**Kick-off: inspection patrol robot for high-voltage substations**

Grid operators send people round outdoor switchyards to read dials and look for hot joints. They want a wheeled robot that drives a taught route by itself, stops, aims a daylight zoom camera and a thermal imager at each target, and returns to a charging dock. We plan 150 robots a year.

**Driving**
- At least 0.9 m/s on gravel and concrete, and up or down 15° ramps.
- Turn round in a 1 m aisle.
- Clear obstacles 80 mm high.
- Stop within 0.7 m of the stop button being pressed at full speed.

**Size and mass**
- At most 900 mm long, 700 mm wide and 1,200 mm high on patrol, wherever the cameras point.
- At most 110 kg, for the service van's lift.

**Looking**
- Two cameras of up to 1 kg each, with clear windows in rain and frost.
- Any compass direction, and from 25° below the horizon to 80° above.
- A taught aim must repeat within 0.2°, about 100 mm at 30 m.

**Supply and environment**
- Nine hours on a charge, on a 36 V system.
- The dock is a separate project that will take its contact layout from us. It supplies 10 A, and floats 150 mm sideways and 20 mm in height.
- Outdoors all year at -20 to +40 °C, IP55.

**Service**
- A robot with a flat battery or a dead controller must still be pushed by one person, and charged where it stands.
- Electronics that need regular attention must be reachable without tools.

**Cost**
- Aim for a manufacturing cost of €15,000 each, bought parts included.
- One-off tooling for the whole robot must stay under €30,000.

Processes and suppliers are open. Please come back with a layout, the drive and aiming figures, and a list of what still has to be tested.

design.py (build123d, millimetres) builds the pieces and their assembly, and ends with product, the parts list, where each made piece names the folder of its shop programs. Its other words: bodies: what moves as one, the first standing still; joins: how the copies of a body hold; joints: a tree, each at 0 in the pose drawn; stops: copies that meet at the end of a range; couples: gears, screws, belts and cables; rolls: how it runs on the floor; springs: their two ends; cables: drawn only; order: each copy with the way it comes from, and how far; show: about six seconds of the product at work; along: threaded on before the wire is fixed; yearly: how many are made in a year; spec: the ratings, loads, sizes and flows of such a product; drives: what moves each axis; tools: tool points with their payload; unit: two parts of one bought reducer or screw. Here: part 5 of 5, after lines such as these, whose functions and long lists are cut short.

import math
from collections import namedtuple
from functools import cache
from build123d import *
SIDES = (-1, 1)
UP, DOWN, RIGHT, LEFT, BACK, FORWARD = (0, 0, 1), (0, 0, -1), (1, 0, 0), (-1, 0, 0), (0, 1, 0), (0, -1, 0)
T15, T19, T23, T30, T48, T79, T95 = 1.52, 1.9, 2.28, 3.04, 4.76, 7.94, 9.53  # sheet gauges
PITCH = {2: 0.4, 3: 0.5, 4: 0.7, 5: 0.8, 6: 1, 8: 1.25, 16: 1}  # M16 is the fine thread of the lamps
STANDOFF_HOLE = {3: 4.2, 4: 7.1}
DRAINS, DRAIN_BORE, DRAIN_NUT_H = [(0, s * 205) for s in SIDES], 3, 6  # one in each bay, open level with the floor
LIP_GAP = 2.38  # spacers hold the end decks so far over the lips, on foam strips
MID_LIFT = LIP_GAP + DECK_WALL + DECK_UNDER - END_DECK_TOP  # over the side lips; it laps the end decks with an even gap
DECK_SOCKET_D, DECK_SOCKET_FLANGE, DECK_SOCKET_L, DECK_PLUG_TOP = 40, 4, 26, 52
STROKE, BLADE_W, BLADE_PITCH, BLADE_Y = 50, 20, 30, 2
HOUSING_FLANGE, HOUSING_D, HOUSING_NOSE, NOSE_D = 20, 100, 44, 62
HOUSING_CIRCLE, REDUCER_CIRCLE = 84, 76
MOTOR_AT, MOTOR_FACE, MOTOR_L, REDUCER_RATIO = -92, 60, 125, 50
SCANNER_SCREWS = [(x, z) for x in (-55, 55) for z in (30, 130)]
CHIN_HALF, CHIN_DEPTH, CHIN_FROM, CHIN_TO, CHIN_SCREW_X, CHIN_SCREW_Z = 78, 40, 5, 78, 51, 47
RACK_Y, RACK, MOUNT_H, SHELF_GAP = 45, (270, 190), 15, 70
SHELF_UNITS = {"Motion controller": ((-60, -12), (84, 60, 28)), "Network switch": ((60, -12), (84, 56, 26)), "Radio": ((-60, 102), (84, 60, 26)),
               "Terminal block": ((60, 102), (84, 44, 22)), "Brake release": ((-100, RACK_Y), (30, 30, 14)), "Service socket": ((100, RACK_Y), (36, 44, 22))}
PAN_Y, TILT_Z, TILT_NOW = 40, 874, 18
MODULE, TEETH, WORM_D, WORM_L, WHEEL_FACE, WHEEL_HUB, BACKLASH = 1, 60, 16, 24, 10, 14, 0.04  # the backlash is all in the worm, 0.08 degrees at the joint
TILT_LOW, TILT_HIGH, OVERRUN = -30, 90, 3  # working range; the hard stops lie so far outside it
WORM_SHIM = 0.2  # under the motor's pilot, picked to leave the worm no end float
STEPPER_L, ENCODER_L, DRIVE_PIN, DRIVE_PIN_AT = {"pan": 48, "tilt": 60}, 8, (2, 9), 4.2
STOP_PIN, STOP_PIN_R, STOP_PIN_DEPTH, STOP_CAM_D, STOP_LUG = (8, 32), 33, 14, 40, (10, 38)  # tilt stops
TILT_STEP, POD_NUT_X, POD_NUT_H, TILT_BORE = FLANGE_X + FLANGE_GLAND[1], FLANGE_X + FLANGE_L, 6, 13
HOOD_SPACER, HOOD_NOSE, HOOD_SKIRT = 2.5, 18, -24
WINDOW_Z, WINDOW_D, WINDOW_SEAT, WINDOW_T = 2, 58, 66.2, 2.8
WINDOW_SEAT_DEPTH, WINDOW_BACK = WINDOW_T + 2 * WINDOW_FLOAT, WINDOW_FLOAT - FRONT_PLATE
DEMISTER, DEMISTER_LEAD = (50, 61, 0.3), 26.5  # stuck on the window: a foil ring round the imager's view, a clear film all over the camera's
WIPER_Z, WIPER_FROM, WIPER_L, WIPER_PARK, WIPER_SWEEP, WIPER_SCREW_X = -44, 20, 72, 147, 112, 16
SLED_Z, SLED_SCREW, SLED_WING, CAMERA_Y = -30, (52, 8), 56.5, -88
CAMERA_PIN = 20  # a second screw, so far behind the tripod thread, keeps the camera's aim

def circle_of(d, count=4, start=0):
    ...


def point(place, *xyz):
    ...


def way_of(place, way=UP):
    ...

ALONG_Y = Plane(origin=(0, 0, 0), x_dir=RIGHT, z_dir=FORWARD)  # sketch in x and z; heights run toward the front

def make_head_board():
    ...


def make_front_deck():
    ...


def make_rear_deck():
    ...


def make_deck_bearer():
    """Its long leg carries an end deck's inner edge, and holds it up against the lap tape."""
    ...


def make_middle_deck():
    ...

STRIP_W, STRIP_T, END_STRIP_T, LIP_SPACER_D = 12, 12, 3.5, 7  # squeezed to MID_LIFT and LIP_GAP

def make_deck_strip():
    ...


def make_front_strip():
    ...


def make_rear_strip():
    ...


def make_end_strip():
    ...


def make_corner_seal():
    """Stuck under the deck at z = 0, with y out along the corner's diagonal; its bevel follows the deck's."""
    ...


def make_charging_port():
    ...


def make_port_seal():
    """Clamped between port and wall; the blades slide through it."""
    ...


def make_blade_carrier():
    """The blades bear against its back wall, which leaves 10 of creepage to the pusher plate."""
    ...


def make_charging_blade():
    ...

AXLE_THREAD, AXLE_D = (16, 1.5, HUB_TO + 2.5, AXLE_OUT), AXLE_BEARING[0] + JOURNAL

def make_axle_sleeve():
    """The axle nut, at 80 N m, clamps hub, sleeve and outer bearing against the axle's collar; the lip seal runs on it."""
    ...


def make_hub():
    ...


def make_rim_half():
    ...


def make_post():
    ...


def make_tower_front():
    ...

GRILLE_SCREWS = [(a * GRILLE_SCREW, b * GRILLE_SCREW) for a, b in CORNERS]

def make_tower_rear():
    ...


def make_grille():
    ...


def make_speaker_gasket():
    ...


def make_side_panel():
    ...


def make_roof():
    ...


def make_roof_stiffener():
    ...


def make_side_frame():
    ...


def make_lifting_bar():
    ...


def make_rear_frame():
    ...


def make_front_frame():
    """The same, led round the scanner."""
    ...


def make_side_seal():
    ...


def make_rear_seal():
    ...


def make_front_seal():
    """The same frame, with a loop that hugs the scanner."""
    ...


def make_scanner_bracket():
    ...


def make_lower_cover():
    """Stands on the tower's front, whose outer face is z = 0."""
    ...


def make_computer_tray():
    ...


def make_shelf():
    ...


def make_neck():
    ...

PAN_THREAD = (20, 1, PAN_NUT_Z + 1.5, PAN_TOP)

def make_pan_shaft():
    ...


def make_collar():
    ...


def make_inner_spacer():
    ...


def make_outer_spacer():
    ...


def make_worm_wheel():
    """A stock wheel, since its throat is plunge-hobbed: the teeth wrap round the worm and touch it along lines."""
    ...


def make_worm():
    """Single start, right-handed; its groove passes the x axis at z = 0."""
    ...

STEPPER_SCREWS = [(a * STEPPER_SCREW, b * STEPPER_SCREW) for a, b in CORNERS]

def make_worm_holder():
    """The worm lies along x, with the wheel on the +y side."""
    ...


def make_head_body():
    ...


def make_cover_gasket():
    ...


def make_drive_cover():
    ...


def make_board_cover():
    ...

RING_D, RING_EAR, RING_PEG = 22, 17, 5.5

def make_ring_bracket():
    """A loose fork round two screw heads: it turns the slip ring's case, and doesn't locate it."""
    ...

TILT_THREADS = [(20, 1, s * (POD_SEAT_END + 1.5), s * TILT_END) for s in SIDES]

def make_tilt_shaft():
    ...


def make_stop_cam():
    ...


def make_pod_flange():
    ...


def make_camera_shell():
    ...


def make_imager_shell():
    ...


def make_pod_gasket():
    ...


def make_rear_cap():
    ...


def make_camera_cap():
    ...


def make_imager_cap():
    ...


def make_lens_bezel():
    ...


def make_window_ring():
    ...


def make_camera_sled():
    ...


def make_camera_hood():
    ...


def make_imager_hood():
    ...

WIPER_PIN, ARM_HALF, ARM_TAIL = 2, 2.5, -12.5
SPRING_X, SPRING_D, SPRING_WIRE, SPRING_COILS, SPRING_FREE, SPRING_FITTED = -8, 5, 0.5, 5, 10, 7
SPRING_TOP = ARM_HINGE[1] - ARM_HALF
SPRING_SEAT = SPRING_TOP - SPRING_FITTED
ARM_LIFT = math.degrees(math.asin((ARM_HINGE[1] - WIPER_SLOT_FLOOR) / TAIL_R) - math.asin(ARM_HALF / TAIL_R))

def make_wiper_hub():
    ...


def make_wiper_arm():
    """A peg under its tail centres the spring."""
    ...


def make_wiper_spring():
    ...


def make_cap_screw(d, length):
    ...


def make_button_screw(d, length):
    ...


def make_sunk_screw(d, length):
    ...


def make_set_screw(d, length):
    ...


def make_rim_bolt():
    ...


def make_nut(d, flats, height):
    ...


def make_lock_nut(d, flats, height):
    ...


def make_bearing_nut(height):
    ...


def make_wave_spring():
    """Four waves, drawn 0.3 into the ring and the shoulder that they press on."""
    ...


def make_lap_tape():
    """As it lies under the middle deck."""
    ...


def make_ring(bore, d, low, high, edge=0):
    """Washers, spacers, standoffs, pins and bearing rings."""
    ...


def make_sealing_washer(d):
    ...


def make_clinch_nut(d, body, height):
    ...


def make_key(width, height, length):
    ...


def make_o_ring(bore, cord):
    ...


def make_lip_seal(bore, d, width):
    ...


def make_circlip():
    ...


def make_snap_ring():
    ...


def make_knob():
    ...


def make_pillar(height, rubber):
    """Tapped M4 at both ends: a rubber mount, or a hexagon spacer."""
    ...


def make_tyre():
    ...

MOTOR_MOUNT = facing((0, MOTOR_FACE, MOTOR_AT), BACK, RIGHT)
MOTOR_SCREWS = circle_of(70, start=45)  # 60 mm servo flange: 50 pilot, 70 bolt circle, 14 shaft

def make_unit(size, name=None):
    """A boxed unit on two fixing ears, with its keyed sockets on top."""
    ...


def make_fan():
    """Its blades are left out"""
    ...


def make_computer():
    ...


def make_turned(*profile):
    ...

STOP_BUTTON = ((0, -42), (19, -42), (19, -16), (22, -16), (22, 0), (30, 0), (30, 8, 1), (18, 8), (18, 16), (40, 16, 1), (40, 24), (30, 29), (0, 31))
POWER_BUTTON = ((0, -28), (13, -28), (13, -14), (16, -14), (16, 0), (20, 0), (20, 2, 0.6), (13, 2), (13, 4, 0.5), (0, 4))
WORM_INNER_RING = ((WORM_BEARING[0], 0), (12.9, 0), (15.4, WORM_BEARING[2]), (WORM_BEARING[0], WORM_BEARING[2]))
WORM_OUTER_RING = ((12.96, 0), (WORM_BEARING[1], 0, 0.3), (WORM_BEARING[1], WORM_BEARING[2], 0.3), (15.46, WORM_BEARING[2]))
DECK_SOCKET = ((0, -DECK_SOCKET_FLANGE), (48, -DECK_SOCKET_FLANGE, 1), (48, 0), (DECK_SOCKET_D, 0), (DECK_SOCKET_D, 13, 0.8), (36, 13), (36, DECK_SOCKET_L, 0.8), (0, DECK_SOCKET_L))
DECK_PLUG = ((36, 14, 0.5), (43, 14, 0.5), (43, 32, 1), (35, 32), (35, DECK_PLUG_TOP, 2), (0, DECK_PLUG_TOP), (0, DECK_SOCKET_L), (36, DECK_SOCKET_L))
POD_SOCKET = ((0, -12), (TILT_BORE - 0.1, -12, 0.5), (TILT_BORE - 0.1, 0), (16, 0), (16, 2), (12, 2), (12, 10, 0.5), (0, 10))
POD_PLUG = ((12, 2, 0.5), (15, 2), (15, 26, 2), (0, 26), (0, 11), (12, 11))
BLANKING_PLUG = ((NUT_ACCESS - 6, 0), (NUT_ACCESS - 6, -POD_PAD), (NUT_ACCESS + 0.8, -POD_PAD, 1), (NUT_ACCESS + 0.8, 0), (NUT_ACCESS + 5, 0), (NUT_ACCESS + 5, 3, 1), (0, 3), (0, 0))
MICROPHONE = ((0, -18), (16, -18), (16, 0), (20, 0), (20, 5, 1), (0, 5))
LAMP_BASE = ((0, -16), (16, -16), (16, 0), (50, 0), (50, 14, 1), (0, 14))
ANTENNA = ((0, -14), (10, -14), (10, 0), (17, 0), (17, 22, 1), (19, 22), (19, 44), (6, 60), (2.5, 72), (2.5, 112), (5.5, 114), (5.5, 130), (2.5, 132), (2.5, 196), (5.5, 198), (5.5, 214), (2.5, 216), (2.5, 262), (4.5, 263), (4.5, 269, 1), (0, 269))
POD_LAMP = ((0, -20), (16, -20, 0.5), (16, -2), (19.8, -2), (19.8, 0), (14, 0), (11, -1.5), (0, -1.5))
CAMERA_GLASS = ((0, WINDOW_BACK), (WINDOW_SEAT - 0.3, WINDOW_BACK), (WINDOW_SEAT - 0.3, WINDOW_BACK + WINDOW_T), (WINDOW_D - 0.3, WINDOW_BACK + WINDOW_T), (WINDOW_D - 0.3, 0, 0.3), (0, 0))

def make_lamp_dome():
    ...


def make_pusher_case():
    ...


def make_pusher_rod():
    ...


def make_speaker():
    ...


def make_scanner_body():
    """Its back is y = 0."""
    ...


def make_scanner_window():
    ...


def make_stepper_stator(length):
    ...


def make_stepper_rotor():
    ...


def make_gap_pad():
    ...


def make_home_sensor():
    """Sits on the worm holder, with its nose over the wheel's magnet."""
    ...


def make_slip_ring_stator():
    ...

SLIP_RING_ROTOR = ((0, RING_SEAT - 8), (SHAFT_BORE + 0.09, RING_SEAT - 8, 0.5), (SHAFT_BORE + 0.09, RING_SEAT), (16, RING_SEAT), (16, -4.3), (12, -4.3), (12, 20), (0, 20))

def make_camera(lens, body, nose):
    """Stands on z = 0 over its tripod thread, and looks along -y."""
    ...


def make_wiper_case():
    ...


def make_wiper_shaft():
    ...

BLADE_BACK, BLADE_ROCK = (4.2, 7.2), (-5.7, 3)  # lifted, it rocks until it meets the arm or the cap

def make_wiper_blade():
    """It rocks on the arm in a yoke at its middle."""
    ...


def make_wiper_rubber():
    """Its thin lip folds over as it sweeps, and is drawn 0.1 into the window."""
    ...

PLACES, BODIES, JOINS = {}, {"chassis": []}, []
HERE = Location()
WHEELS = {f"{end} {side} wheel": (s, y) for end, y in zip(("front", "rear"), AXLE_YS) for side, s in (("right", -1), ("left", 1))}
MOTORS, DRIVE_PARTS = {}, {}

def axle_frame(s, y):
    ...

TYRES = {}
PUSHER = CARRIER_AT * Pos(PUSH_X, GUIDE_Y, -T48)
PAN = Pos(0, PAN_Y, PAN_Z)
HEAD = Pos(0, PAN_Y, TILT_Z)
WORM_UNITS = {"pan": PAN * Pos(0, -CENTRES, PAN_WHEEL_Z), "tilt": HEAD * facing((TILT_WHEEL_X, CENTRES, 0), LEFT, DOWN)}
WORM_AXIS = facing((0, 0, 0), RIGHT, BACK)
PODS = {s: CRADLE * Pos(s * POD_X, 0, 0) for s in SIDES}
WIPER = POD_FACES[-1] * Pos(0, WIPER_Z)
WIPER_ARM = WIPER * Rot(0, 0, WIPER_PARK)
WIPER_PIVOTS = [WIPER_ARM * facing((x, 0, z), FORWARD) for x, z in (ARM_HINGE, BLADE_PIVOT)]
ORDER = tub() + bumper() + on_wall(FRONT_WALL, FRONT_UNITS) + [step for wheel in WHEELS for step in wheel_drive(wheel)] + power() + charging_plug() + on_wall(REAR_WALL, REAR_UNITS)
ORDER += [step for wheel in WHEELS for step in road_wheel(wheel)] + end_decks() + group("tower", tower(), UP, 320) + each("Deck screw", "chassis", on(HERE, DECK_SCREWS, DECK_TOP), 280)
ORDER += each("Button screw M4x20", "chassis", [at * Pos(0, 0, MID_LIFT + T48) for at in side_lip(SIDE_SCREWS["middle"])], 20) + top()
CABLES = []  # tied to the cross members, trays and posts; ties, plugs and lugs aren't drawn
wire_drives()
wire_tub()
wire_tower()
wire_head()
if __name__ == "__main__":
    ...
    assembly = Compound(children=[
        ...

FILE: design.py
        *[at * make_button_screw(5, 12) for at in PLACES["Button screw M5x12"]],  # Button screw M5x12
        *[at * make_pusher_case() for at in PLACES["Plug actuator"]],  # Plug actuator
        *[at * make_pusher_rod() for at in PLACES["Plug actuator rod"]],  # Plug actuator rod
        *[at * make_cap_screw(4, 8) for at in PLACES["Cap screw M4x8"]],  # Cap screw M4x8
        *[at * make_blade_carrier() for at in PLACES["Blade carrier"]],  # Blade carrier
        *[at * make_cap_screw(5, 30) for at in PLACES["Cap screw M5x30"]],  # Cap screw M5x30
        *[at * make_charging_blade() for at in PLACES["Charging blade"]],  # Charging blade
        *[at * make_port_seal() for at in PLACES["Port seal"]],  # Port seal
        *[at * make_charging_port() for at in PLACES["Charging port"]],  # Charging port
        *[at * make_cap_screw(5, 25) for at in PLACES["Port screw"]],  # Port screw
        *[at * make_turned(*STOP_BUTTON) for at in PLACES["Stop button"]],  # Stop button
        *[at * make_nut(22, 27, 4) for at in PLACES["Panel nut M22"]],  # Panel nut M22
        *[at * make_turned(*POWER_BUTTON) for at in PLACES["Power button"]],  # Power button
        *[at * make_nut(16, 19, 4) for at in PLACES["Panel nut M16"]],  # Panel nut M16
        *[at * make_axle_sleeve() for at in PLACES["Axle sleeve"]],  # Axle sleeve
        *[at * make_hub() for at in PLACES["Hub"]],  # Hub
        *[at * make_ring(17, 30, 0, 3) for at in PLACES["Washer M16"]],  # Washer M16
        *[at * make_lock_nut(16, 24, 16) for at in PLACES["Axle nut"]],  # Axle nut
        *[at * make_rim_half() for at in PLACES["Rim half"]],  # Rim half
        *[at * make_tyre() for at in PLACES["Tyre"]],  # Tyre
        *[at * make_rim_bolt() for at in PLACES["Rim bolt"]],  # Rim bolt
        *[at * make_front_deck() for at in PLACES["Front deck"]],  # Front deck
        *[at * make_sealing_washer(16) for at in PLACES["Sealing washer M16"]],  # Sealing washer M16
        *[at * make_turned(*LAMP_BASE) for at in PLACES["Status lamp"]],  # Status lamp
        *[at * make_lamp_dome() for at in PLACES["Status lamp dome"]],  # Status lamp dome
        *[at * make_rear_deck() for at in PLACES["Rear deck"]],  # Rear deck
        *[at * make_sealing_washer(10) for at in PLACES["Sealing washer M10"]],  # Sealing washer M10
        *[at * make_turned(*ANTENNA) for at in PLACES["Antenna"]],  # Antenna
        *[at * make_nut(10, 14, 4) for at in PLACES["Panel nut M10"]],  # Panel nut M10
        *[at * make_corner_seal() for at in PLACES["Corner seal"]],  # Corner seal
        *[at * make_sealing_washer(4) for at in PLACES["Sealing washer M4"]],  # Sealing washer M4
        *[at * make_button_screw(4, 12) for at in PLACES["Button screw M4x12"]],  # Button screw M4x12
        *[at * make_deck_strip() for at in PLACES["Deck strip"]],  # Deck strip
        *[at * make_deck_bearer() for at in PLACES["Deck bearer"]],  # Deck bearer
        *[at * make_front_strip() for at in PLACES["Front strip"]],  # Front strip
        *[at * make_rear_strip() for at in PLACES["Rear strip"]],  # Rear strip
        *[at * make_end_strip() for at in PLACES["End strip"]],  # End strip
        *[at * make_ring(4.3, LIP_SPACER_D, 0, LIP_GAP) for at in PLACES["Lip spacer"]],  # Lip spacer
        *[at * make_ring(4.3, LIP_SPACER_D, 0, MID_LIFT) for at in PLACES["Deck spacer"]],  # Deck spacer
        *[at * make_middle_deck() for at in PLACES["Middle deck"]],  # Middle deck
        *[at * make_turned(*DECK_SOCKET) for at in PLACES["Deck socket"]],  # Deck socket
        *[at * make_nut(DECK_SOCKET_D, 46, 6) for at in PLACES["Panel nut M40"]],  # Panel nut M40
        *[at * make_turned(*DECK_PLUG) for at in PLACES["Deck plug"]],  # Deck plug
        *[at * make_post() for at in PLACES["Post"]],  # Post
        *[at * make_front_frame() for at in PLACES["Front frame"]],  # Front frame
        *[at * make_rear_frame() for at in PLACES["Rear frame"]],  # Rear frame
        *[at * make_side_frame() for at in PLACES["Side frame"]],  # Side frame
        *[at * make_lifting_bar() for at in PLACES["Lifting bar"]],  # Lifting bar
        *[at * make_lap_tape() for at in PLACES["Lap tape"]],  # Lap tape
        *[at * make_scanner_bracket() for at in PLACES["Scanner bracket"]],  # Scanner bracket
        *[at * make_scanner_body() for at in PLACES["Scanner"]],  # Scanner
        *[at * make_scanner_window() for at in PLACES["Scanner window"]],  # Scanner window
        *[at * make_ring(0, 16, 0, 7, 1) for at in PLACES["Scanner cap"]],  # Scanner cap
        *[at * make_cap_screw(6, 14) for at in PLACES["Cap screw M6x14"]],  # Cap screw M6x14
        *[at * make_pillar(MOUNT_H, True) for at in PLACES["Rubber mount"]],  # Rubber mount
        *[at * make_computer_tray() for at in PLACES["Computer tray"]],  # Computer tray
        *[at * make_computer() for at in PLACES["Computer"]],  # Computer
        *[at * make_pillar(SHELF_GAP, False) for at in PLACES["Shelf spacer"]],  # Shelf spacer
        *[at * make_ring(4.3, 9, 0, 0.8) for at in PLACES["Washer M4"]],  # Washer M4
        *[at * make_shelf() for at in PLACES["Shelf"]],  # Shelf
        *[at * make_unit(SHELF_UNITS["Motion controller"][1], "Motion controller") for at in PLACES["Motion controller"]],  # Motion controller
        *[at * make_unit(SHELF_UNITS["Network switch"][1], "Network switch") for at in PLACES["Network switch"]],  # Network switch
        *[at * make_unit(SHELF_UNITS["Radio"][1], "Radio") for at in PLACES["Radio"]],  # Radio
        *[at * make_unit(SHELF_UNITS["Terminal block"][1], "Terminal block") for at in PLACES["Terminal block"]],  # Terminal block
        *[at * make_fan() for at in PLACES["Fan"]],  # Fan
        *[at * make_cap_screw(3, 20) for at in PLACES["Cap screw M3x20"]],  # Cap screw M3x20
        *[at * make_tower_front() for at in PLACES["Tower front"]],  # Tower front
        *[at * make_ring(4, STANDOFF_HOLE[4], 0, CHIN_DEPTH) for at in PLACES["Standoff M4x40"]],  # Standoff M4x40
        *[at * make_turned(*MICROPHONE) for at in PLACES["Microphone"]],  # Microphone
        *[at * make_lower_cover() for at in PLACES["Lower cover"]],  # Lower cover

        *[at * make_button_screw(4, 10) for at in PLACES["Black screw M4x10"]],  # Black screw M4x10
        *[at * make_tower_rear() for at in PLACES["Tower rear"]],  # Tower rear
        *[at * make_speaker_gasket() for at in PLACES["Speaker gasket"]],  # Speaker gasket
        *[at * make_speaker() for at in PLACES["Loudspeaker"]],  # Loudspeaker
        *[at * make_grille() for at in PLACES["Grille"]],  # Grille
        *[at * make_button_screw(3, 8) for at in PLACES["Black screw M3x8"]],  # Black screw M3x8
        *[at * make_front_seal() for at in PLACES["Front seal"]],  # Front seal
        *[at * make_rear_seal() for at in PLACES["Rear seal"]],  # Rear seal
        *[at * make_side_seal() for at in PLACES["Side seal"]],  # Side seal
        *[at * make_sunk_screw(5, 16) for at in PLACES["Deck screw"]],  # Deck screw
        *[at * make_roof_stiffener() for at in PLACES["Roof stiffener"]],  # Roof stiffener
        *[at * make_roof() for at in PLACES["Roof"]],  # Roof
        *[at * make_neck() for at in PLACES["Neck"]],  # Neck
        *[at * make_button_screw(8, 20) for at in PLACES["Button screw M8x20"]],  # Button screw M8x20
        *[at * make_collar() for at in PLACES["Collar"]],  # Collar
        *[at * make_pan_shaft() for at in PLACES["Pan shaft"]],  # Pan shaft
        *[at * make_ring(25, 32, 0, 12) for at in PLACES["Head bearing inner ring"]],  # Head bearing inner ring
        *[at * make_ring(32.6, 47, 0, 12, 0.3) for at in PLACES["Head bearing outer ring"]],  # Head bearing outer ring
        *[at * make_outer_spacer() for at in PLACES["Outer spacer"]],  # Outer spacer
        *[at * make_inner_spacer() for at in PLACES["Inner spacer"]],  # Inner spacer
        *[at * make_circlip() for at in PLACES["Circlip"]],  # Circlip
        *[at * make_lip_seal(32, 47, 7) for at in PLACES["Pan seal"]],  # Pan seal
        *[at * make_key(8, 7, 12) for at in PLACES["Key 8x7x12"]],  # Key 8x7x12
        *[at * make_worm_wheel() for at in PLACES["Worm wheel"]],  # Worm wheel
        *[at * make_ring(0, 6, 0, 3, 0.15) for at in PLACES["Magnet"]],  # Magnet
        *[at * make_bearing_nut(8.4) for at in PLACES["Pan nut"]],  # Pan nut
        *[at * make_head_body() for at in PLACES["Head body"]],  # Head body
        *[at * make_cap_screw(5, 14) for at in PLACES["Cap screw M5x14"]],  # Cap screw M5x14
        *[at * make_sunk_screw(5, 10) for at in PLACES["Grease plug"]],  # Grease plug
        *[at * make_sunk_screw(3, 8) for at in PLACES["Sunk screw M3x8"]],  # Sunk screw M3x8
        *[at * make_worm_holder() for at in PLACES["Worm holder"]],  # Worm holder
        *[at * make_worm() for at in PLACES["Worm"]],  # Worm
        *[at * make_turned(*WORM_INNER_RING) for at in PLACES["Worm bearing inner ring"]],  # Worm bearing inner ring
        *[at * make_turned(*WORM_OUTER_RING) for at in PLACES["Worm bearing outer ring"]],  # Worm bearing outer ring
        *[at * make_ring(15, 21, 0, WORM_SHIM) for at in PLACES["Worm shim"]],  # Worm shim
        *[at * make_stepper_stator(STEPPER_L["pan"]) for at in PLACES["Head motor"]],  # Head motor
        *[at * make_stepper_rotor() for at in PLACES["Head motor rotor"]],  # Head motor rotor
        *[at * make_stepper_stator(STEPPER_L["tilt"]) for at in PLACES["Tilt motor"]],  # Tilt motor
        *[at * make_stepper_rotor() for at in PLACES["Tilt motor rotor"]],  # Tilt motor rotor
        *[at * make_cap_screw(3, 8) for at in PLACES["Cap screw M3x8"]],  # Cap screw M3x8
        *[at * make_set_screw(3, 4) for at in PLACES["Set screw M3x4"]],  # Set screw M3x4
        *[at * make_home_sensor() for at in PLACES["Home sensor"]],  # Home sensor
        *[at * make_ring(5.2, 9, 0, 1) for at in PLACES["Sealing ring M5"]],  # Sealing ring M5
        *[at * make_ring_bracket() for at in PLACES["Ring bracket"]],  # Ring bracket
        *[at * make_clinch_nut(3, 6.3, 1.5) for at in PLACES["Clinch nut M3"]],  # Clinch nut M3
        *[at * make_slip_ring_stator() for at in PLACES["Slip ring"]],  # Slip ring
        *[at * make_turned(*SLIP_RING_ROTOR) for at in PLACES["Slip ring rotor"]],  # Slip ring rotor
        *[at * make_button_screw(3, 6) for at in PLACES["Button screw M3x6"]],  # Button screw M3x6
        *[at * make_sunk_screw(3, 18) for at in PLACES["Sunk screw M3x18"]],  # Sunk screw M3x18
        *[at * make_ring(0, 4, 0, 12, 0.4) for at in PLACES["Dowel"]],  # Dowel
        *[at * make_cover_gasket() for at in PLACES["Cover gasket"]],  # Cover gasket
        *[at * make_tilt_shaft() for at in PLACES["Tilt shaft"]],  # Tilt shaft
        *[at * make_key(8, 7, 28) for at in PLACES["Key 8x7x28"]],  # Key 8x7x28
        *[at * make_stop_cam() for at in PLACES["Stop cam"]],  # Stop cam
        *[at * make_ring(0, STOP_PIN[0], 0, STOP_PIN[1], 0.6) for at in PLACES["Stop pin"]],  # Stop pin
        *[at * make_turned(*POD_SOCKET) for at in PLACES["Pod socket"]],  # Pod socket
        *[at * make_drive_cover() for at in PLACES["Drive cover"]],  # Drive cover
        *[at * make_lip_seal(25, 37, 6) for at in PLACES["Tilt seal"]],  # Tilt seal
        *[at * make_board_cover() for at in PLACES["Board cover"]],  # Board cover
        *[at * make_wave_spring() for at in PLACES["Wave spring"]],  # Wave spring
        *[at * make_gap_pad() for at in PLACES["Gap pad"]],  # Gap pad
        *[at * make_head_board() for at in PLACES["Head board"]],  # Head board
        *[at * make_cap_screw(4, 16) for at in PLACES["Cover screw"]],  # Cover screw
        *[at * make_button_screw(5, 20) for at in PLACES["Button screw M5x20"]],  # Button screw M5x20
        *[at * make_camera_shell() for at in PLACES["Camera shell"]],  # Camera shell
        *[at * make_pod_flange() for at in PLACES["Pod flange"]],  # Pod flange
        *[at * make_pod_gasket() for at in PLACES["Pod gasket"]],  # Pod gasket
        *[at * make_rear_cap() for at in PLACES["Rear cap"]],  # Rear cap
        *[at * make_camera_cap() for at in PLACES["Camera cap"]],  # Camera cap
        *[at * make_o_ring(63, 1.5) for at in PLACES["Window O-ring"]],  # Window O-ring
        *[at * make_turned(*CAMERA_GLASS) for at in PLACES["Camera window"]],  # Camera window
        *[at * make_window_ring() for at in PLACES["Window ring"]],  # Window ring
        *[at * make_ring(0, DEMISTER[1], 0, DEMISTER[2]) for at in PLACES["Camera demister"]],  # Camera demister
        *[at * make_turned(*POD_LAMP) for at in PLACES["Pod lamp"]],  # Pod lamp
        *[at * make_o_ring(5, 1.5) for at in PLACES["Wiper O-ring"]],  # Wiper O-ring
        *[at * make_wiper_case() for at in PLACES["Wiper servo"]],  # Wiper servo
        *[at * make_wiper_shaft() for at in PLACES["Wiper servo shaft"]],  # Wiper servo shaft
        *[at * make_cap_screw(3, 6) for at in PLACES["Cap screw M3x6"]],  # Cap screw M3x6
        *[at * make_wiper_arm() for at in PLACES["Wiper arm"]],  # Wiper arm
        *[at * make_wiper_blade() for at in PLACES["Wiper blade"]],  # Wiper blade
        *[at * make_wiper_rubber() for at in PLACES["Wiper rubber"]],  # Wiper rubber
        *[at * make_wiper_hub() for at in PLACES["Wiper hub"]],  # Wiper hub
        *[at * make_wiper_spring() for at in PLACES["Wiper spring"]],  # Wiper spring
        *[at * make_ring(0, WIPER_PIN, 0, 12, 0.2) for at in PLACES["Arm pin"]],  # Arm pin
        *[at * make_ring(0, WIPER_PIN, 0, 6, 0.2) for at in PLACES["Blade pin"]],  # Blade pin
        *[at * make_camera_sled() for at in PLACES["Camera sled"]],  # Camera sled
        *[at * make_camera(50, 60, 56) for at in PLACES["Zoom camera"]],  # Zoom camera
        *[at * make_button_screw(6.35, 8) for at in PLACES["Camera screw"]],  # Camera screw
        *[at * make_cap_screw(4, 10) for at in PLACES["Cap screw M4x10"]],  # Cap screw M4x10
        *[at * make_ring(4.3, 9, 0, HOOD_SPACER) for at in PLACES["Hood spacer"]],  # Hood spacer
        *[at * make_camera_hood() for at in PLACES["Camera hood"]],  # Camera hood
        *[at * make_button_screw(4, 16) for at in PLACES["Button screw M4x16"]],  # Button screw M4x16
        *[at * make_button_screw(4, 20) for at in PLACES["Button screw M4x20"]],  # Button screw M4x20
        *[at * make_snap_ring() for at in PLACES["Snap ring"]],  # Snap ring
        *[at * make_o_ring(25, 2) for at in PLACES["Flange O-ring"]],  # Flange O-ring
        *[at * make_key(6, 6, 12) for at in PLACES["Key 6x6x12"]],  # Key 6x6x12
        *[at * make_bearing_nut(POD_NUT_H) for at in PLACES["Pod nut"]],  # Pod nut
        *[at * make_turned(*POD_PLUG) for at in PLACES["Pod plug"]],  # Pod plug
        *[at * make_turned(*BLANKING_PLUG) for at in PLACES["Blanking plug"]],  # Blanking plug
        *[at * make_imager_shell() for at in PLACES["Imager shell"]],  # Imager shell
        *[at * make_imager_cap() for at in PLACES["Imager cap"]],  # Imager cap
        *[at * make_lens_bezel() for at in PLACES["Lens bezel"]],  # Lens bezel
        *[at * make_ring(0, WINDOW_SEAT - 0.3, WINDOW_BACK, WINDOW_BACK + WINDOW_T) for at in PLACES["Imager window"]],  # Imager window
        *[at * make_ring(*DEMISTER[:2], 0, DEMISTER[2]) for at in PLACES["Imager demister"]],  # Imager demister
        *[at * make_camera(48, 45, 56) for at in PLACES["Thermal imager"]],  # Thermal imager
        *[at * make_imager_hood() for at in PLACES["Imager hood"]],  # Imager hood
        *[at * make_side_panel() for at in PLACES["Side panel"]],  # Side panel
        *[at * make_knob() for at in PLACES["Knob"]],  # Knob
    ])

WHITE, IVORY, BLUE, BRIGHT, A2 = "#eeeee4 paint", "#e0d9cb paint", "#1f3f9e paint", "aluminium", "stainless steel"
SHEET, ALLOY, STAINLESS = "aluminium 5052-H32", "aluminium 6061-T6", "stainless steel 303"


def made(folder, material, finish, **more):
    return {"folder": folder, "material": material, "finish": finish, **more}


def bought(name, finish=None, grams=None, **more):
    return {"bought": name, **({"finish": finish} if finish else {}), **({"grams": grams} if grams else {}), **more}


def male(d, pitch, start, end):
    return {"male": True, "d": d, "pitch": pitch, "from": [0, 0, start], "to": [0, 0, end]}


def lathe_thread(thread):
    return male(*thread)


def female(d, places, start, end, pitch=None, frame=HERE):
    return [{"male": False, "d": d, "pitch": pitch or PITCH[d], "from": point(frame, *p, start), "to": point(frame, *p, end)} for p in places]


def hinge(name, parent, moves, place, way=None, **more):
    return {"name": name, "type": "hinge", "on": parent, "moves": moves, "at": point(place, 0, 0, 0), "axis": way or way_of(place), **more}


CAMERA_THREADS = female(6.35, [(0, 0)], 0, 9, 1.27) + female(3, [(0, CAMERA_PIN)], 0, 6)
TILT_RANGE = [TILT_LOW - OVERRUN - TILT_NOW, TILT_HIGH + OVERRUN - TILT_NOW]

product = {
    "name": "Substation patrol robot",
    "yearly": 150,
    # Screws that go into tapped metal carry a pre-applied locking and sealing patch, DIN 267-27, which isn't drawn
    "pieces": {
        "Tub pan": made("tub_pan", SHEET, BLUE),
        "Tub front": made("tub_front", SHEET, BLUE),
        "Tub rear": made("tub_rear", SHEET, BLUE),
        "Side plate": made("side_plate", ALLOY, BRIGHT),
        "Cross member": made("cross_member", ALLOY, BRIGHT),
        "Bumper ledge": made("bumper_ledge", ALLOY, BRIGHT),
        "Axle housing": made("axle_housing", ALLOY, BRIGHT),
        "Post": made("post", ALLOY, WHITE),
        "Roof stiffener": made("roof_stiffener", ALLOY, BRIGHT),
        "Worm holder": made("worm_holder", ALLOY, BRIGHT),
        "Pod flange": made("pod_flange", ALLOY, WHITE),
        "Battery stop": made("battery_stop", ALLOY, BRIGHT),
        "Stop cam": made("stop_cam", ALLOY, BRIGHT),
        "Wiper hub": made("wiper_hub", ALLOY, BRIGHT),
        "Wiper arm": made("wiper_arm", SHEET, "black paint"),
        "Wiper spring": made("wiper_spring", "stainless steel 304", "stainless steel"),
        "Axle shim": made("axle_shim", SHEET, BRIGHT),
        "Power tray": made("power_tray", SHEET, BRIGHT),
        "Pusher plate": made("pusher_plate", SHEET, BRIGHT),
        "Scanner bracket": made("scanner_bracket", SHEET, BRIGHT),
        "Computer tray": made("computer_tray", SHEET, BRIGHT),
        "Shelf": made("shelf", SHEET, BRIGHT),
        "Ring bracket": made("ring_bracket", SHEET, BRIGHT),
        "Window ring": made("window_ring", SHEET, BRIGHT),
        "Camera sled": made("camera_sled", SHEET, BRIGHT),
        "Middle deck": made("middle_deck", SHEET, WHITE),
        "Front frame": made("front_frame", SHEET, WHITE),
        "Rear frame": made("rear_frame", SHEET, WHITE),
        "Side frame": made("side_frame", SHEET, WHITE),
        "Lifting bar": made("lifting_bar", ALLOY, WHITE),
        "Tower front": made("tower_front", SHEET, WHITE),
        "Tower rear": made("tower_rear", SHEET, WHITE),
        "Side panel": made("side_panel", SHEET, WHITE),
        "Roof": made("roof", SHEET, WHITE),
        "Camera hood": made("camera_hood", SHEET, WHITE),
        "Imager hood": made("imager_hood", SHEET, WHITE),
        "Lower cover": made("lower_cover", SHEET, IVORY),
        "Grille": made("grille", SHEET, "black paint"),
        "Front deck": made("front_deck", "ASA", WHITE),
        "Rear deck": made("rear_deck", "ASA", WHITE),
        "Bumper": made("bumper", "ASA", IVORY),
        "Bumper block": made("bumper_block", "ABS", "white plastic"),
        "Battery pad": made("battery_pad", "foam", "black rubber"),  # this and the other foam pieces: closed-cell EPDM sponge
        "Deck strip": made("deck_strip", "foam", "black rubber"),
        "Front strip": made("front_strip", "foam", "black rubber"),
        "Rear strip": made("rear_strip", "foam", "black rubber"),
        "End strip": made("end_strip", "foam", "black rubber"),
        "Pod gasket": made("pod_gasket", "foam", "black rubber"),
        "Corner seal": made("corner_seal", "foam", "black rubber"),
        "Front seal": made("front_seal", "foam", "black rubber"),
        "Rear seal": made("rear_seal", "foam", "black rubber"),
        "Side seal": made("side_seal", "foam", "black rubber"),
        "Port seal": made("port_seal", "rubber EPDM", "black rubber"),
        "Cover gasket": made("cover_gasket", "silicone", "light grey rubber"),
        "Speaker gasket": made("speaker_gasket", "silicone", "light grey rubber"),
        "Power board": made("power_board", "FR4", "green plastic"),
        "Head board": made("head_board", "FR4", "green plastic"),
        "Charging port": made("charging_port", "acetal (POM)", "black plastic"),
        "Blade carrier": made("blade_carrier", "acetal (POM)", "black plastic"),
        "Charging blade": made("charging_blade", "copper", "nickel"),
        "Guide rod": made("guide_rod", STAINLESS, "stainless steel"),
        "Axle": made("axle", "steel C45", "zinc steel", threads=[lathe_thread(AXLE_THREAD)]),
        "Axle sleeve": made("axle_sleeve", STAINLESS, "stainless steel"),
        "Hub": made("hub", "aluminium 7075-T6", BRIGHT),
        "Rim half": made("rim_half", "steel DC01", "#e9eaec paint"),
        "Neck": made("neck", "aluminium A356", WHITE),
        "Head body": made("head_body", "aluminium A356", WHITE),
        "Collar": made("collar", ALLOY, WHITE),
        "Drive cover": made("drive_cover", ALLOY, WHITE),
        "Board cover": made("board_cover", ALLOY, WHITE),
        "Rear cap": made("rear_cap", ALLOY, WHITE),
        "Camera cap": made("camera_cap", ALLOY, WHITE),
        "Imager cap": made("imager_cap", ALLOY, WHITE),
        "Pan shaft": made("pan_shaft", STAINLESS, "stainless steel", threads=[lathe_thread(PAN_THREAD)]),
        "Tilt shaft": made("tilt_shaft", STAINLESS, "stainless steel", threads=[lathe_thread(thread) for thread in TILT_THREADS]),
        "Inner spacer": made("inner_spacer", STAINLESS, "stainless steel"),
        "Outer spacer": made("outer_spacer", STAINLESS, "stainless steel"),
        "Worm": made("worm", "alloy steel 42CrMo4", "steel"),
        "Camera shell": made("camera_shell", "aluminium 6063-T6", WHITE),
        "Imager shell": made("imager_shell", "aluminium 6063-T6", WHITE),
        "Lens bezel": made("lens_bezel", ALLOY, "black paint"),
        "Driver plinth": made("driver_plinth", ALLOY, BRIGHT),
        "Deck bearer": made("deck_bearer", "aluminium 6063-T6", BRIGHT),
        "Cap screw M3x6": bought("ISO4762 M3x6", A2),
        "Cap screw M3x8": bought("ISO4762 M3x8", A2),
        "Cap screw M3x20": bought("ISO4762 M3x20", A2),
        "Cap screw M4x8": bought("ISO4762 M4x8", A2),
        "Cap screw M4x10": bought("ISO4762 M4x10", A2),
        "Cap screw M5x12": bought("ISO4762 M5x12", A2),
        "Cap screw M5x14": bought("ISO4762 M5x14", A2),
        "Cap screw M5x16": bought("ISO4762 M5x16", A2),
        "Cap screw M5x25": bought("ISO4762 M5x25", A2),
        "Cap screw M5x30": bought("ISO4762 M5x30", A2),
        "Cap screw M6x14": bought("ISO4762 M6x14", A2),
        "Cap screw M6x25": bought("ISO4762 M6x25", A2),
        "Button screw M3x6": bought("ISO7380 M3x6", A2),
        "Button screw M3x8": bought("ISO7380 M3x8", A2),
        "Button screw M4x8": bought("ISO7380 M4x8", A2),
        "Button screw M4x10": bought("ISO7380 M4x10", A2),
        "Button screw M4x12": bought("ISO7380 M4x12", A2),
        "Button screw M4x16": bought("ISO7380 M4x16", A2),
        "Button screw M4x20": bought("ISO7380 M4x20", A2),
        "Button screw M5x12": bought("ISO7380 M5x12", A2),
        "Button screw M5x20": bought("ISO7380 M5x20", A2),
        "Button screw M8x20": bought("ISO7380 M8x20", A2),
        "Sunk screw M3x8": bought("ISO10642 M3x8", A2),
        "Sunk screw M3x18": bought("ISO10642 M3x18", A2),
        "Sunk screw M5x16": bought("ISO10642 M5x16", A2),
        "Sunk screw M6x20": bought("ISO10642 M6x20", A2),
        "Set screw M3x4": bought("ISO4026 M3x4", A2),
        "Black screw M3x8": bought("ISO7380 M3x8", "blackened steel"),
        "Black screw M4x10": bought("ISO7380 M4x10", "blackened steel"),
        "Cover screw": bought("ISO4762 M4x16", "blackened steel"),
        "Port screw": bought("ISO4762 M5x25", "blackened steel"),
        "Deck screw": bought("ISO10642 M5x16", WHITE),
        "Grease plug": bought("ISO10642 M5x10", A2),
        "Rim bolt": bought("ISO4017 M8x12", "zinc steel"),
        "Axle nut": bought("nylon-insert nut DIN 985 M16x1.5", "zinc steel", 32, threads=female(16, [(0, 0)], 0, 16, 1.5)),
        "Pan nut": bought("self-locking bearing nut GUK M20x1", "zinc steel", 25, threads=female(20, [(0, 0)], 0, 8.4, 1)),
        "Pod nut": bought("bearing nut KM4 M20x1 with locking patch", "zinc steel", 19, threads=female(20, [(0, 0)], 0, POD_NUT_H, 1)),
        "Washer M16": bought("ISO7089 M16", "zinc steel"),
        "Lock nut M4": bought("ISO10511 M4", A2),
        "Washer M4": bought("ISO7089 M4", A2),
        "Sealing ring M5": bought("soft aluminium sealing ring DIN 7603 A 5x9x1", "aluminium", 0.2),
        "Wave spring": bought("wave spring washer for 47 mm bearings, 3.8 free, 130 N at 2", "blackened steel", 2, material="spring steel", flexible=True),
        "Lap tape": bought("self-adhesive closed-cell foam tape 10 x 3.2", "black rubber", 2, material="foam"),
        "Gap pad": bought("self-adhesive thermal gap pad 20x20x7, 5 W/mK", "light grey rubber", 8, material="silicone"),
        "Flange O-ring": bought("ORING 25x2"),
        "Wiper O-ring": bought("ORING 5x1.5"),
        "Clinch nut M3": bought("CLINCH M3", A2),
        "Clinch nut M4": bought("CLINCH M4", A2),
        "Stud M4x12": bought("STUD M4x12", A2),
        "Stud M4x20": bought("STUD M4x20", A2),
        "Standoff M3x10": bought("STANDOFF M3x10", A2),
        "Standoff M4x40": bought("STANDOFF M4x40", A2),
        "Insert M4": bought("INSERT M4x6"),
        "Dowel": bought("ISO2338 4x12"),
        "Stop pin": bought("ISO2338 8x32"),
        "Arm pin": bought("ISO2338 2x12", A2),
        "Blade pin": bought("ISO2338 2x6", A2),
        "Worm shim": bought("shim ring DIN 988 15x21x0.2", "steel", material="steel DC01"),
        "Worm wheel": bought("throated worm wheel, module 1, 60 teeth, aluminium bronze, 20 N m, bored, keyed and drilled to order", "bronze", 225),
        "Magnet": bought("MAGNET 6x3"),
        "Camera screw": bought("button head camera screw 1/4-20 x 5/16", A2, 3, threads=[male(6.35, 1.27, 0, -8)]),
        "Axle bearing inner ring": bought("BEARING 6205"),  # the deep-groove bearings are sealed, 2RS; their balls are left out
        "Axle bearing outer ring": bought("BEARING 6205"),
        "Head bearing inner ring": bought("BEARING 6005"),
        "Head bearing outer ring": bought("BEARING 6005"),
        "Worm bearing inner ring": bought("angular contact ball bearing 71800, 10x19x5", "steel", 2),
        "Worm bearing outer ring": bought("angular contact ball bearing 71800, 10x19x5", "steel", 3),
        "Axle seal": bought("radial shaft seal DIN 3760 32x42x7", "black rubber", 8, material="rubber NBR"),
        "Pan seal": bought("radial shaft seal DIN 3760 32x47x7", "black rubber", 11, material="rubber NBR"),
        "Tilt seal": bought("radial shaft seal DIN 3760 25x37x6", "black rubber", 7, material="rubber NBR"),
        "V-ring": bought("V-ring VA-60", "black rubber", 6, material="rubber NBR"),
        "Bonded seal M6": bought("bonded seal 6.7x11x1, stainless ring with NBR lip", A2, 0.4),
        "Window O-ring": bought("ORING 63x1.5"),
        "Circlip": bought("internal circlip DIN 472 47x1.75", "blackened steel", 6, material="spring steel", flexible=True),
        "Snap ring": bought("external snap ring SW 25, stainless", A2, 1.3, material="stainless spring steel 301", flexible=True),
        "Key 6x6x20": bought("parallel key DIN 6885 A 6x6x20", "steel", material="steel C45"),
        "Key 6x6x25": bought("parallel key DIN 6885 A 6x6x25", "steel", material="steel C45"),
        "Key 6x6x12": bought("parallel key DIN 6885 A 6x6x12", "steel", material="steel C45"),
        "Key 8x7x12": bought("parallel key DIN 6885 A 8x7x12", "steel", material="steel C45"),
        "Key 8x7x28": bought("parallel key DIN 6885 A 8x7x28", "steel", material="steel C45"),
        "Cable gland": bought("cable gland M12x1.5, IP68", "grey plastic", 4, threads=[male(12, 1.5, 0, -8)]),
        "Drain plug": bought("breather drain M12x1.5 with cross holes, IP66", "grey plastic", 4, threads=[male(12, 1.5, 0, -10)]),
        "Drain nut": bought("castellated lock nut M12x1.5 for a breather drain", "nickel", material="brass C360", threads=female(12, [(0, 0)], 2, DRAIN_NUT_H, 1.5)),
        "Terminal boot": bought("insulating boot for a 16 mm battery post", "black rubber", 3, material="rubber EPDM"),
        "Blanking plug": bought("rubber blanking plug 40 mm", "light grey rubber", 9, material="rubber EPDM"),
        "Pod socket": bought("M12 flange connector, 12 ways, 2 A, with tail", "nickel", 14, threads=[male(12, 1, 2, 10)]),
        "Pod plug": bought("M12 cable connector, 12 ways, 2 A", "black plastic", 12, threads=female(12, [(0, 0)], 2, 11, 1)),
        "Deck socket": bought("keyed bulkhead connector M40, power, signal and coaxial contacts, 16 A", "nickel", 70, threads=[male(DECK_SOCKET_D, 1.5, 0, 13), male(36, 1.5, 13, DECK_SOCKET_L)]),
        "Deck plug": bought("keyed cable connector M40, power, signal and coaxial contacts, 16 A", "black plastic", 80, threads=female(36, [(0, 0)], 14, DECK_SOCKET_L, 1.5)),
        "Sealing washer M3": bought("EPDM sealing washer 3x7x2", "grey rubber", material="rubber EPDM"),
        "Sealing washer M4": bought("EPDM sealing washer 4x8x2", "grey rubber", material="rubber EPDM"),
        "Sealing washer M10": bought("EPDM sealing washer 10x17x2", "black rubber", material="rubber EPDM"),
        "Sealing washer M16": bought("EPDM sealing washer 16x48x2", "black rubber", material="rubber EPDM"),
        "Sealing washer M18": bought("EPDM sealing washer 18x29x2", "grey rubber", material="rubber EPDM"),
        "Knob": bought("knurled thumb screw M5x12", "black plastic", 7, threads=[male(5, 0.8, 0, -12)]),
        "Rubber mount": bought("rubber-metal mount 16x15, M4 both ends", "black rubber", 9, threads=female(4, [(0, 0)], 0, 6) + female(4, [(0, 0)], MOUNT_H, MOUNT_H - 6)),
        "Shelf spacer": bought("hexagon spacer M4x70, tapped both ends", "nickel", 26, threads=female(4, [(0, 0)], 0, 12) + female(4, [(0, 0)], SHELF_GAP, SHELF_GAP - 12)),
        "Hood spacer": bought("nylon spacer 4.3x9x2.5", "black plastic", material="PA6"),
        "Lip spacer": bought("aluminium spacer 4.3x7x2.4", BRIGHT, material=ALLOY),
        "Deck spacer": bought("aluminium spacer 4.3x7x9", BRIGHT, material=ALLOY),
        "Panel nut M10": bought("panel nut M10x0.75", "nickel", material="brass C360", threads=female(10, [(0, 0)], 0, 4, 0.75)),
        "Panel nut M12": bought("panel nut M12x1.5", "nickel", material="brass C360", threads=female(12, [(0, 0)], 0, 4, 1.5)),
        "Panel nut M16": bought("panel nut M16x1", "nickel", material="brass C360", threads=female(16, [(0, 0)], 0, 4, 1)),
        "Panel nut M18": bought("panel nut M18x1", "nickel", material="brass C360", threads=female(18, [(0, 0)], 0, 4, 1)),
        "Panel nut M22": bought("panel nut M22x1.5", "nickel", material="brass C360", threads=female(22, [(0, 0)], 0, 4, 1.5)),
        "Panel nut M40": bought("panel nut M40x1.5", "nickel", material="brass C360", threads=female(DECK_SOCKET_D, [(0, 0)], 0, 6, 1.5)),
        "Tyre": bought("ribbed tyre 3.50-6, foam filled", "#242426 rubber", 1800, material="rubber NR"),
        "Reducer case": bought("right-angle planetary reducer 50:1, 40 N m rated, 60 N m peak, keyed hollow output", "aluminium", 1300, threads=female(5, circle_of(REDUCER_CIRCLE, start=45), -HOUSING_FLANGE, -HOUSING_FLANGE - 13) + female(5, MOTOR_SCREWS, 0, -11, frame=MOTOR_MOUNT)),
        "Reducer input": bought("right-angle planetary reducer 50:1, 40 N m rated, 60 N m peak, keyed hollow output", "steel", 110),
        "Reducer output": bought("right-angle planetary reducer 50:1, 40 N m rated, 60 N m peak, keyed hollow output", "steel", 290),
        "Wheel motor": bought("servo motor 36 V 200 W 3000 rpm 0.64 N m, with encoder and spring-applied brake of 0.4 N m", "black paint", 950),
        "Wheel motor rotor": bought("servo motor 36 V 200 W 3000 rpm 0.64 N m, with encoder and spring-applied brake of 0.4 N m", "steel", 350),
        "Servo driver": bought("servo driver 24-48 V, 10 A, 30 A peak, CAN, with two-channel safe stop (SS1, PL d), 24 V logic supply, brake output and brake-release input", "black paint", 280),
        "Battery": bought("LiFePO4 battery pack 36 V 50 Ah with BMS protection, thermistor and 100 W heater fed from its charge input", "dark grey paint", 16000),
        "Converter": bought("DC-DC converter 36 V to 24 V 200 W", "aluminium", 350),
        "Inertial unit": bought("inertial measurement unit 12 V 0.5 W", "orange paint", 40),
        "Contactor": bought("DC contactor 100 A, coil 12 V 4 W", "black plastic", 190),
        "Fuse holder": bought("fuse holder with MIDI fuse 60 A 58 V", "black plastic", 60),
        "Charge fuse": bought("fuse holder with blade fuse 15 A 58 V", "black plastic", 20),
        "Charge diode": bought("ideal diode module with two inputs and a common return, 60 V 20 A", "black plastic", 30),
        "Main switch": bought("DC circuit breaker and isolator 50 A 80 V", "black plastic", 110),
        "Distribution block": bought("fuse box 58 V 100 A with minus bus, blade fuses 5 x 15 A, 7.5 A and 2 A", "grey plastic", 140),
        "Brake chopper": bought("shunt regulator 48 V with resistor and thermal cut-out, 600 W peak", "aluminium", 110),
        "Brake release": bought("boxed momentary push switch, 1 NO, 48 V 2 A", "black plastic", 20),
        "Service socket": bought("boxed 4-pole power socket 60 V 16 A, with fuses 15 A and 3 A", "grey plastic", 50),
        "Fan": bought("fan 50x50x15, 24 V 2 W", "black plastic", 28),
        "Motion controller": bought("motion controller 12 V 4 W, CAN, with watchdog", "black paint", 220),
        "Network switch": bought("Ethernet switch, 5 ports, 24 V 3 W", "dark grey paint", 200),
        "Radio": bought("wireless bridge 5.8 GHz 24 V 8 W", "aluminium", 240),
        "Terminal block": bought("fused terminal block 24 V and 12 V, 10 A", "grey plastic", 90),
        "Computer": bought("fanless computer 24 V 35 W, for -20 to 70 C", "dark grey paint", 1500),
        "Stop button": bought("emergency stop switch 22 mm, latching, 3 NC with positive opening, 6 A, IP65", "#c0281e plastic", 55, threads=[male(22, 1.5, 0, -16)]),
        "Power button": bought("latching push switch 16 mm, 48 V 8 A, IP67", A2, 20, threads=[male(16, 1, 0, -14)]),
        "Microphone": bought("waterproof panel microphone M16", "black plastic", 15, threads=[male(16, 1, 0, -18)]),
        "Ultrasonic sensor": bought("ultrasonic distance sensor M18, 12 V 0.3 W", "grey plastic", 25, threads=[male(18, 1, 0, -24)]),
        "Ultrasonic transducer": bought("ultrasonic distance sensor M18, 12 V 0.3 W", "white plastic", 2),
        "Status lamp": bought("LED status lamp 50 mm, 12 V 1 W", "black plastic", 40, threads=[male(16, 1, 0, -16)]),
        "Status lamp dome": bought("LED status lamp 50 mm, 12 V 1 W", "#c9ccc6 plastic", 12),
        "Antenna": bought("whip antenna 5.8 GHz on a bulkhead base", "black plastic", 45, threads=[male(10, 0.75, 0, -14)]),
        "Plug actuator": bought("linear actuator 12 V 6 W, 50 mm, 150 N, with limit switches", "aluminium", 150),
        "Plug actuator rod": bought("linear actuator 12 V 6 W, 50 mm, 150 N, with limit switches", A2, 35, threads=female(5, [(0, 0)], T48, T48 - 12)),
        "Loudspeaker": bought("waterproof loudspeaker 8 ohm 5 W", "black plastic", 130, threads=female(3, GRILLE_SCREWS, 0, 6)),
        "Scanner": bought("2D laser scanner 190 deg 80 m, 24 V 22 W", "#cfcabb paint", 3300, threads=female(6, SCANNER_SCREWS, 0, 11, frame=Location(ALONG_Y))),
        "Scanner window": bought("2D laser scanner 190 deg 80 m, 24 V 22 W", "#101012 plastic", 400),
        "Scanner cap": bought("2D laser scanner 190 deg 80 m, 24 V 22 W", "black plastic", 2),
        "Head motor": bought("stepper motor NEMA 17, 0.63 N m, 2 A, with encoder and cross-pinned shaft", "black paint", 330, threads=female(3, STEPPER_SCREWS, 0, 5)),
        "Head motor rotor": bought("stepper motor NEMA 17, 0.63 N m, 2 A, with encoder and cross-pinned shaft", "steel", 80),
        "Tilt motor": bought("stepper motor NEMA 17, 0.8 N m, 2 A, with encoder and cross-pinned shaft", "black paint", 470, threads=female(3, STEPPER_SCREWS, 0, 5)),
        "Tilt motor rotor": bought("stepper motor NEMA 17, 0.8 N m, 2 A, with encoder and cross-pinned shaft", "steel", 100),
        "Home sensor": bought("Hall sensor 5 V, flange type", "black plastic", 6),
        "Slip ring": bought("capsule slip ring 22 mm, 12 ways with Ethernet, 4 A", "black plastic", 25, threads=female(3, [(s * RING_EAR, 0) for s in SIDES], 0, -4)),
        "Slip ring rotor": bought("capsule slip ring 22 mm, 12 ways with Ethernet, 4 A", "black plastic", 10),
        "Zoom camera": bought("block camera 1080p, 30x zoom, 12 V 5 W", "black paint", 380, threads=CAMERA_THREADS),
        "Thermal imager": bought("thermal camera 640 x 480, 37 mm lens, 12 V 4 W", "black paint", 420, threads=CAMERA_THREADS),
        "Camera window": bought("stepped glass window 58 / 66 x 8.8", "clear", 63, material="glass"),
        "Imager window": bought("coated germanium window 66 x 2.8", "#17171c plastic", 51, material="glass"),
        "Camera demister": bought("self-adhesive clear demister film 61 mm, 12 V 5 W, with thermostat and thermal fuse", "clear", 3, material="PET"),
        "Imager demister": bought("self-adhesive demister foil ring 50 x 61, 12 V 5 W, with thermostat and thermal fuse", "orange plastic", 3),
        "Pod lamp": bought("LED spot lamp M16, 12 V 2 W, IP67", "chrome", 14, threads=[male(16, 1, -2, -20)]),
        "Wiper servo": bought("wiper servo 12 V 2 W, 0.4 N m, sealed shaft", "black plastic", 28),
        "Wiper servo shaft": bought("wiper servo 12 V 2 W, 0.4 N m, sealed shaft", A2, 4),
        "Wiper blade": bought("wiper blade 52 mm, a lip on a back with a yoke", "black paint", 2, material="aluminium 6063-T6"),
        "Wiper rubber": bought("wiper blade 52 mm, a lip on a back with a yoke", "black rubber", 0.3, material="rubber EPDM"),
    },
    "bodies": BODIES,
    "joins": JOINS,
    "joints": [
        *[hinge(wheel, "chassis", wheel, axle_frame(*WHEELS[wheel]), RIGHT) for wheel in WHEELS],
        *[hinge(wheel + " motor", "chassis", wheel + " motor", MOTORS[wheel]) for wheel in WHEELS],
        hinge("pan", "chassis", "head", PAN),
        hinge("tilt", "head", "cradle", HEAD, LEFT, range=TILT_RANGE),
        *[hinge(axis + " worm", "head", axis + " worm", WORM_UNITS[axis] * WORM_AXIS) for axis in WORM_UNITS],
        hinge("wiper", "cradle", "wiper", WIPER, way_of(WIPER, DOWN), range=[0, WIPER_SWEEP]),
        hinge("wiper lift", "wiper", "wiper arm", WIPER_PIVOTS[0], range=[0, ARM_LIFT]),
        hinge("blade rock", "wiper arm", "wiper blade", WIPER_PIVOTS[1], range=BLADE_ROCK, after={"wiper lift": ARM_LIFT}, holds_by="load"),
        {"name": "plug", "type": "slide", "on": "chassis", "moves": "plug", "at": point(PUSHER, 0, 0, 0), "axis": way_of(PUSHER), "range": [0, STROKE]},
    ],
    "stops": [
        {"joint": "plug", "at": 0, "between": ["Blade carrier-1", "Pusher plate-1"]},
        {"joint": "plug", "at": STROKE, "between": ["Blade carrier-1", "Tub rear-1"]},
        *[{"joint": "tilt", "at": end, "between": ["Stop cam-1", f"Stop pin-{k + 1}"]} for k, end in enumerate(TILT_RANGE)],
        {"joint": "wiper lift", "at": ARM_LIFT, "between": ["Wiper arm-1", "Wiper hub-1"]},
    ],
    "springs": [{"copy": "Wiper spring-1", "from": ["wiper", point(WIPER_ARM, SPRING_X, 0, SPRING_SEAT)], "to": ["wiper arm", point(WIPER_ARM, SPRING_X, 0, SPRING_TOP)]}],

    "couples": [
        *[{"follows": wheel + " motor", "drive": wheel, "ratio": REDUCER_RATIO, "between": DRIVE_PARTS[wheel][1], "unit": True} for wheel in WHEELS],
        {"follows": "pan worm", "drive": "pan", "ratio": TEETH, "between": ["Worm-1", "Worm wheel-1"]},
        {"follows": "tilt worm", "drive": "tilt", "ratio": -TEETH, "between": ["Worm-2", "Worm wheel-2"]},
    ],
    "drives": [
        # 0.64 N m x 50 x 0.9; the driver limits the peak to what the reducer bears
        *[{"joint": wheel, "by": DRIVE_PARTS[wheel][0], "rated": 28, "peak": 60, "speed": 360, "brake": True} for wheel in WHEELS],
        # at speed and at rest, 0.42 and 0.63 N m on pan, 0.6 and 0.8 N m on tilt, x 60 x 0.32; the worms lock themselves
        {"joint": "pan", "by": DRIVE_PARTS["pan"][0], "rated": 7.5, "peak": 12, "speed": 60},
        {"joint": "tilt", "by": DRIVE_PARTS["tilt"][0], "rated": 9, "peak": 12, "speed": 30},
        {"joint": "wiper", "by": ["Wiper servo-1", "Wiper servo shaft-1"], "rated": 0.2, "peak": 0.4, "speed": 200},
        {"joint": "plug", "by": ["Plug actuator-1", "Plug actuator rod-1"], "rated": 150, "peak": 200, "speed": 10},
    ],
    "tools": [{"on": "Camera sled-1", "at": point(PODS[-1], 0, CAMERA_Y, 0), "payload_kg": 1}, {"on": "Camera sled-2", "at": point(PODS[1], 0, CAMERA_Y, 0), "payload_kg": 1}],
    "rolls": {"along": FORWARD, "wheels": [[wheel, TYRES[wheel][0]] for wheel in WHEELS]},
    # Rails
    #   36 V main: battery, 60 A fuse and 50 A main switch (both under the front deck), and on to the contactor and the fuse box; 22 A rated, 50 A peak, on 7 mm single cores.
    #   36 V drive: behind the contactor, a 15 A fuse for each servo driver (6 mm cable) and for the brake chopper (5 mm cable).
    #     The power board charges it through 47 ohm and a 2 A fuse before the contactor closes, and reads it to find a welded contact.
    #   36 V control: ahead of the contactor, the fuse box's 7.5 A fuse, power board, power button; 4 A, on 5 mm cable.
    #   24 V: converter, power board, terminal block; 8 A for computer, scanner, network switch, radio, fan, head, and the drivers' logic and brakes.
    #   12 V: the power board's step-down, 3 A, for controller, contactor coil, plug actuator, status lamp and sensors.
    #   12 V and 5 V in the head: the head board's step-down, 3 A, and its controller's regulator, behind the slip ring.
    #   Charge: two blades, 10 A, through a 15 A fuse and an ideal diode, which keeps the blades dead off the dock; the third signals the dock.
    #     Below 5 C the pack's BMS feeds its heater from the charge input, and holds the charge back until the cells are warm.
    #   Service socket, behind the left side panel: a hand charger reaches the diode's second input (6 mm cable, 15 A fuse), with the main switch on or off;
    #     an outside 24 V (3 mm cable, 3 A fuse) feeds the drivers' logic and brakes through a diode on the power board, when pack, fuse or converter is dead.
    #   Whatever passes the middle deck passes its two bulkhead connectors.
    # Consumers
    #   Wheel motors and their brakes: one servo driver each (10 A, 30 A peak, brake output), 6 mm cable; encoders on the 5 mm cable.
    #   Servo drivers: one 5 mm line through all four carries CAN from the motion controller, and 24 V, both safe-stop channels and brake release from the power board.
    #   Stop button: two channels, each with its own contact, voltage, cable and plug, and either one stops the wheels; the third contact cuts the head's 24 V.
    #     A, 12 V: the contactor's coil, the precharge relay, the plug actuator and the drivers' first safe-stop input. B, 24 V: their second, and the brake release.
    #     The motion controller reads both, and does not start again after they have differed.
    #     The button cuts every drive: the drivers ramp down in 1 s into the brake chopper, then drop torque and close the wheel brakes;
    #     the worms hold the head, and computer, scanner and radio stay on.
    #   Brake release, behind the right side panel: opens the wheel brakes for pushing while it is held and the stop button is out; the drivers give no torque meanwhile.
    #   Reversing: the rear has no sensor, so it backs only into its dock, at 0.1 m/s with the drivers held to a fifth of their rated torque (140 N in all), and with the cameras turned to the rear.
    #   Plug actuator: H-bridge on the power board. Status lamp and contactor coil: its two low-side switches.
    #   Ultrasonic sensors and inertial unit: inputs of the motion controller. Microphone and loudspeaker: the computer.
    #   Scanner, computer, radio and both cameras: the network switch. Antennas: coaxial cables from the radio.
    #   Pan and tilt motors with their encoders: two stepper drivers on the head board's 24 V (5 V for the encoders only), 4 mm cables; home sensors: its inputs.
    #   Cameras, wiper, spot lamps and demisters: the head board's two pod plugs, through the hollow tilt shaft to a connector in each of its ends.
    "cables": CABLES,
    "order": ORDER,
    "show": [
        {"move": {"roll": 600, "tilt": -TILT_NOW}, "seconds": 1.5},
        {"move": {"pan": 70, "tilt": 45}, "seconds": 1.5},
        {"move": {"wiper": WIPER_SWEEP}, "seconds": 0.5},
        {"move": {"wiper": 0}, "seconds": 0.5},
        {"move": {"pan": -70, "tilt": -35}, "seconds": 2},
        {"move": {"pan": 0, "tilt": 0, "roll": 0}, "seconds": 1.5},
        {"move": {"plug": STROKE}, "seconds": 0.8},
    ],
    "spec": {"grams": 92000, "volts": 36, "run_hours": 9, "ip": 55},
}
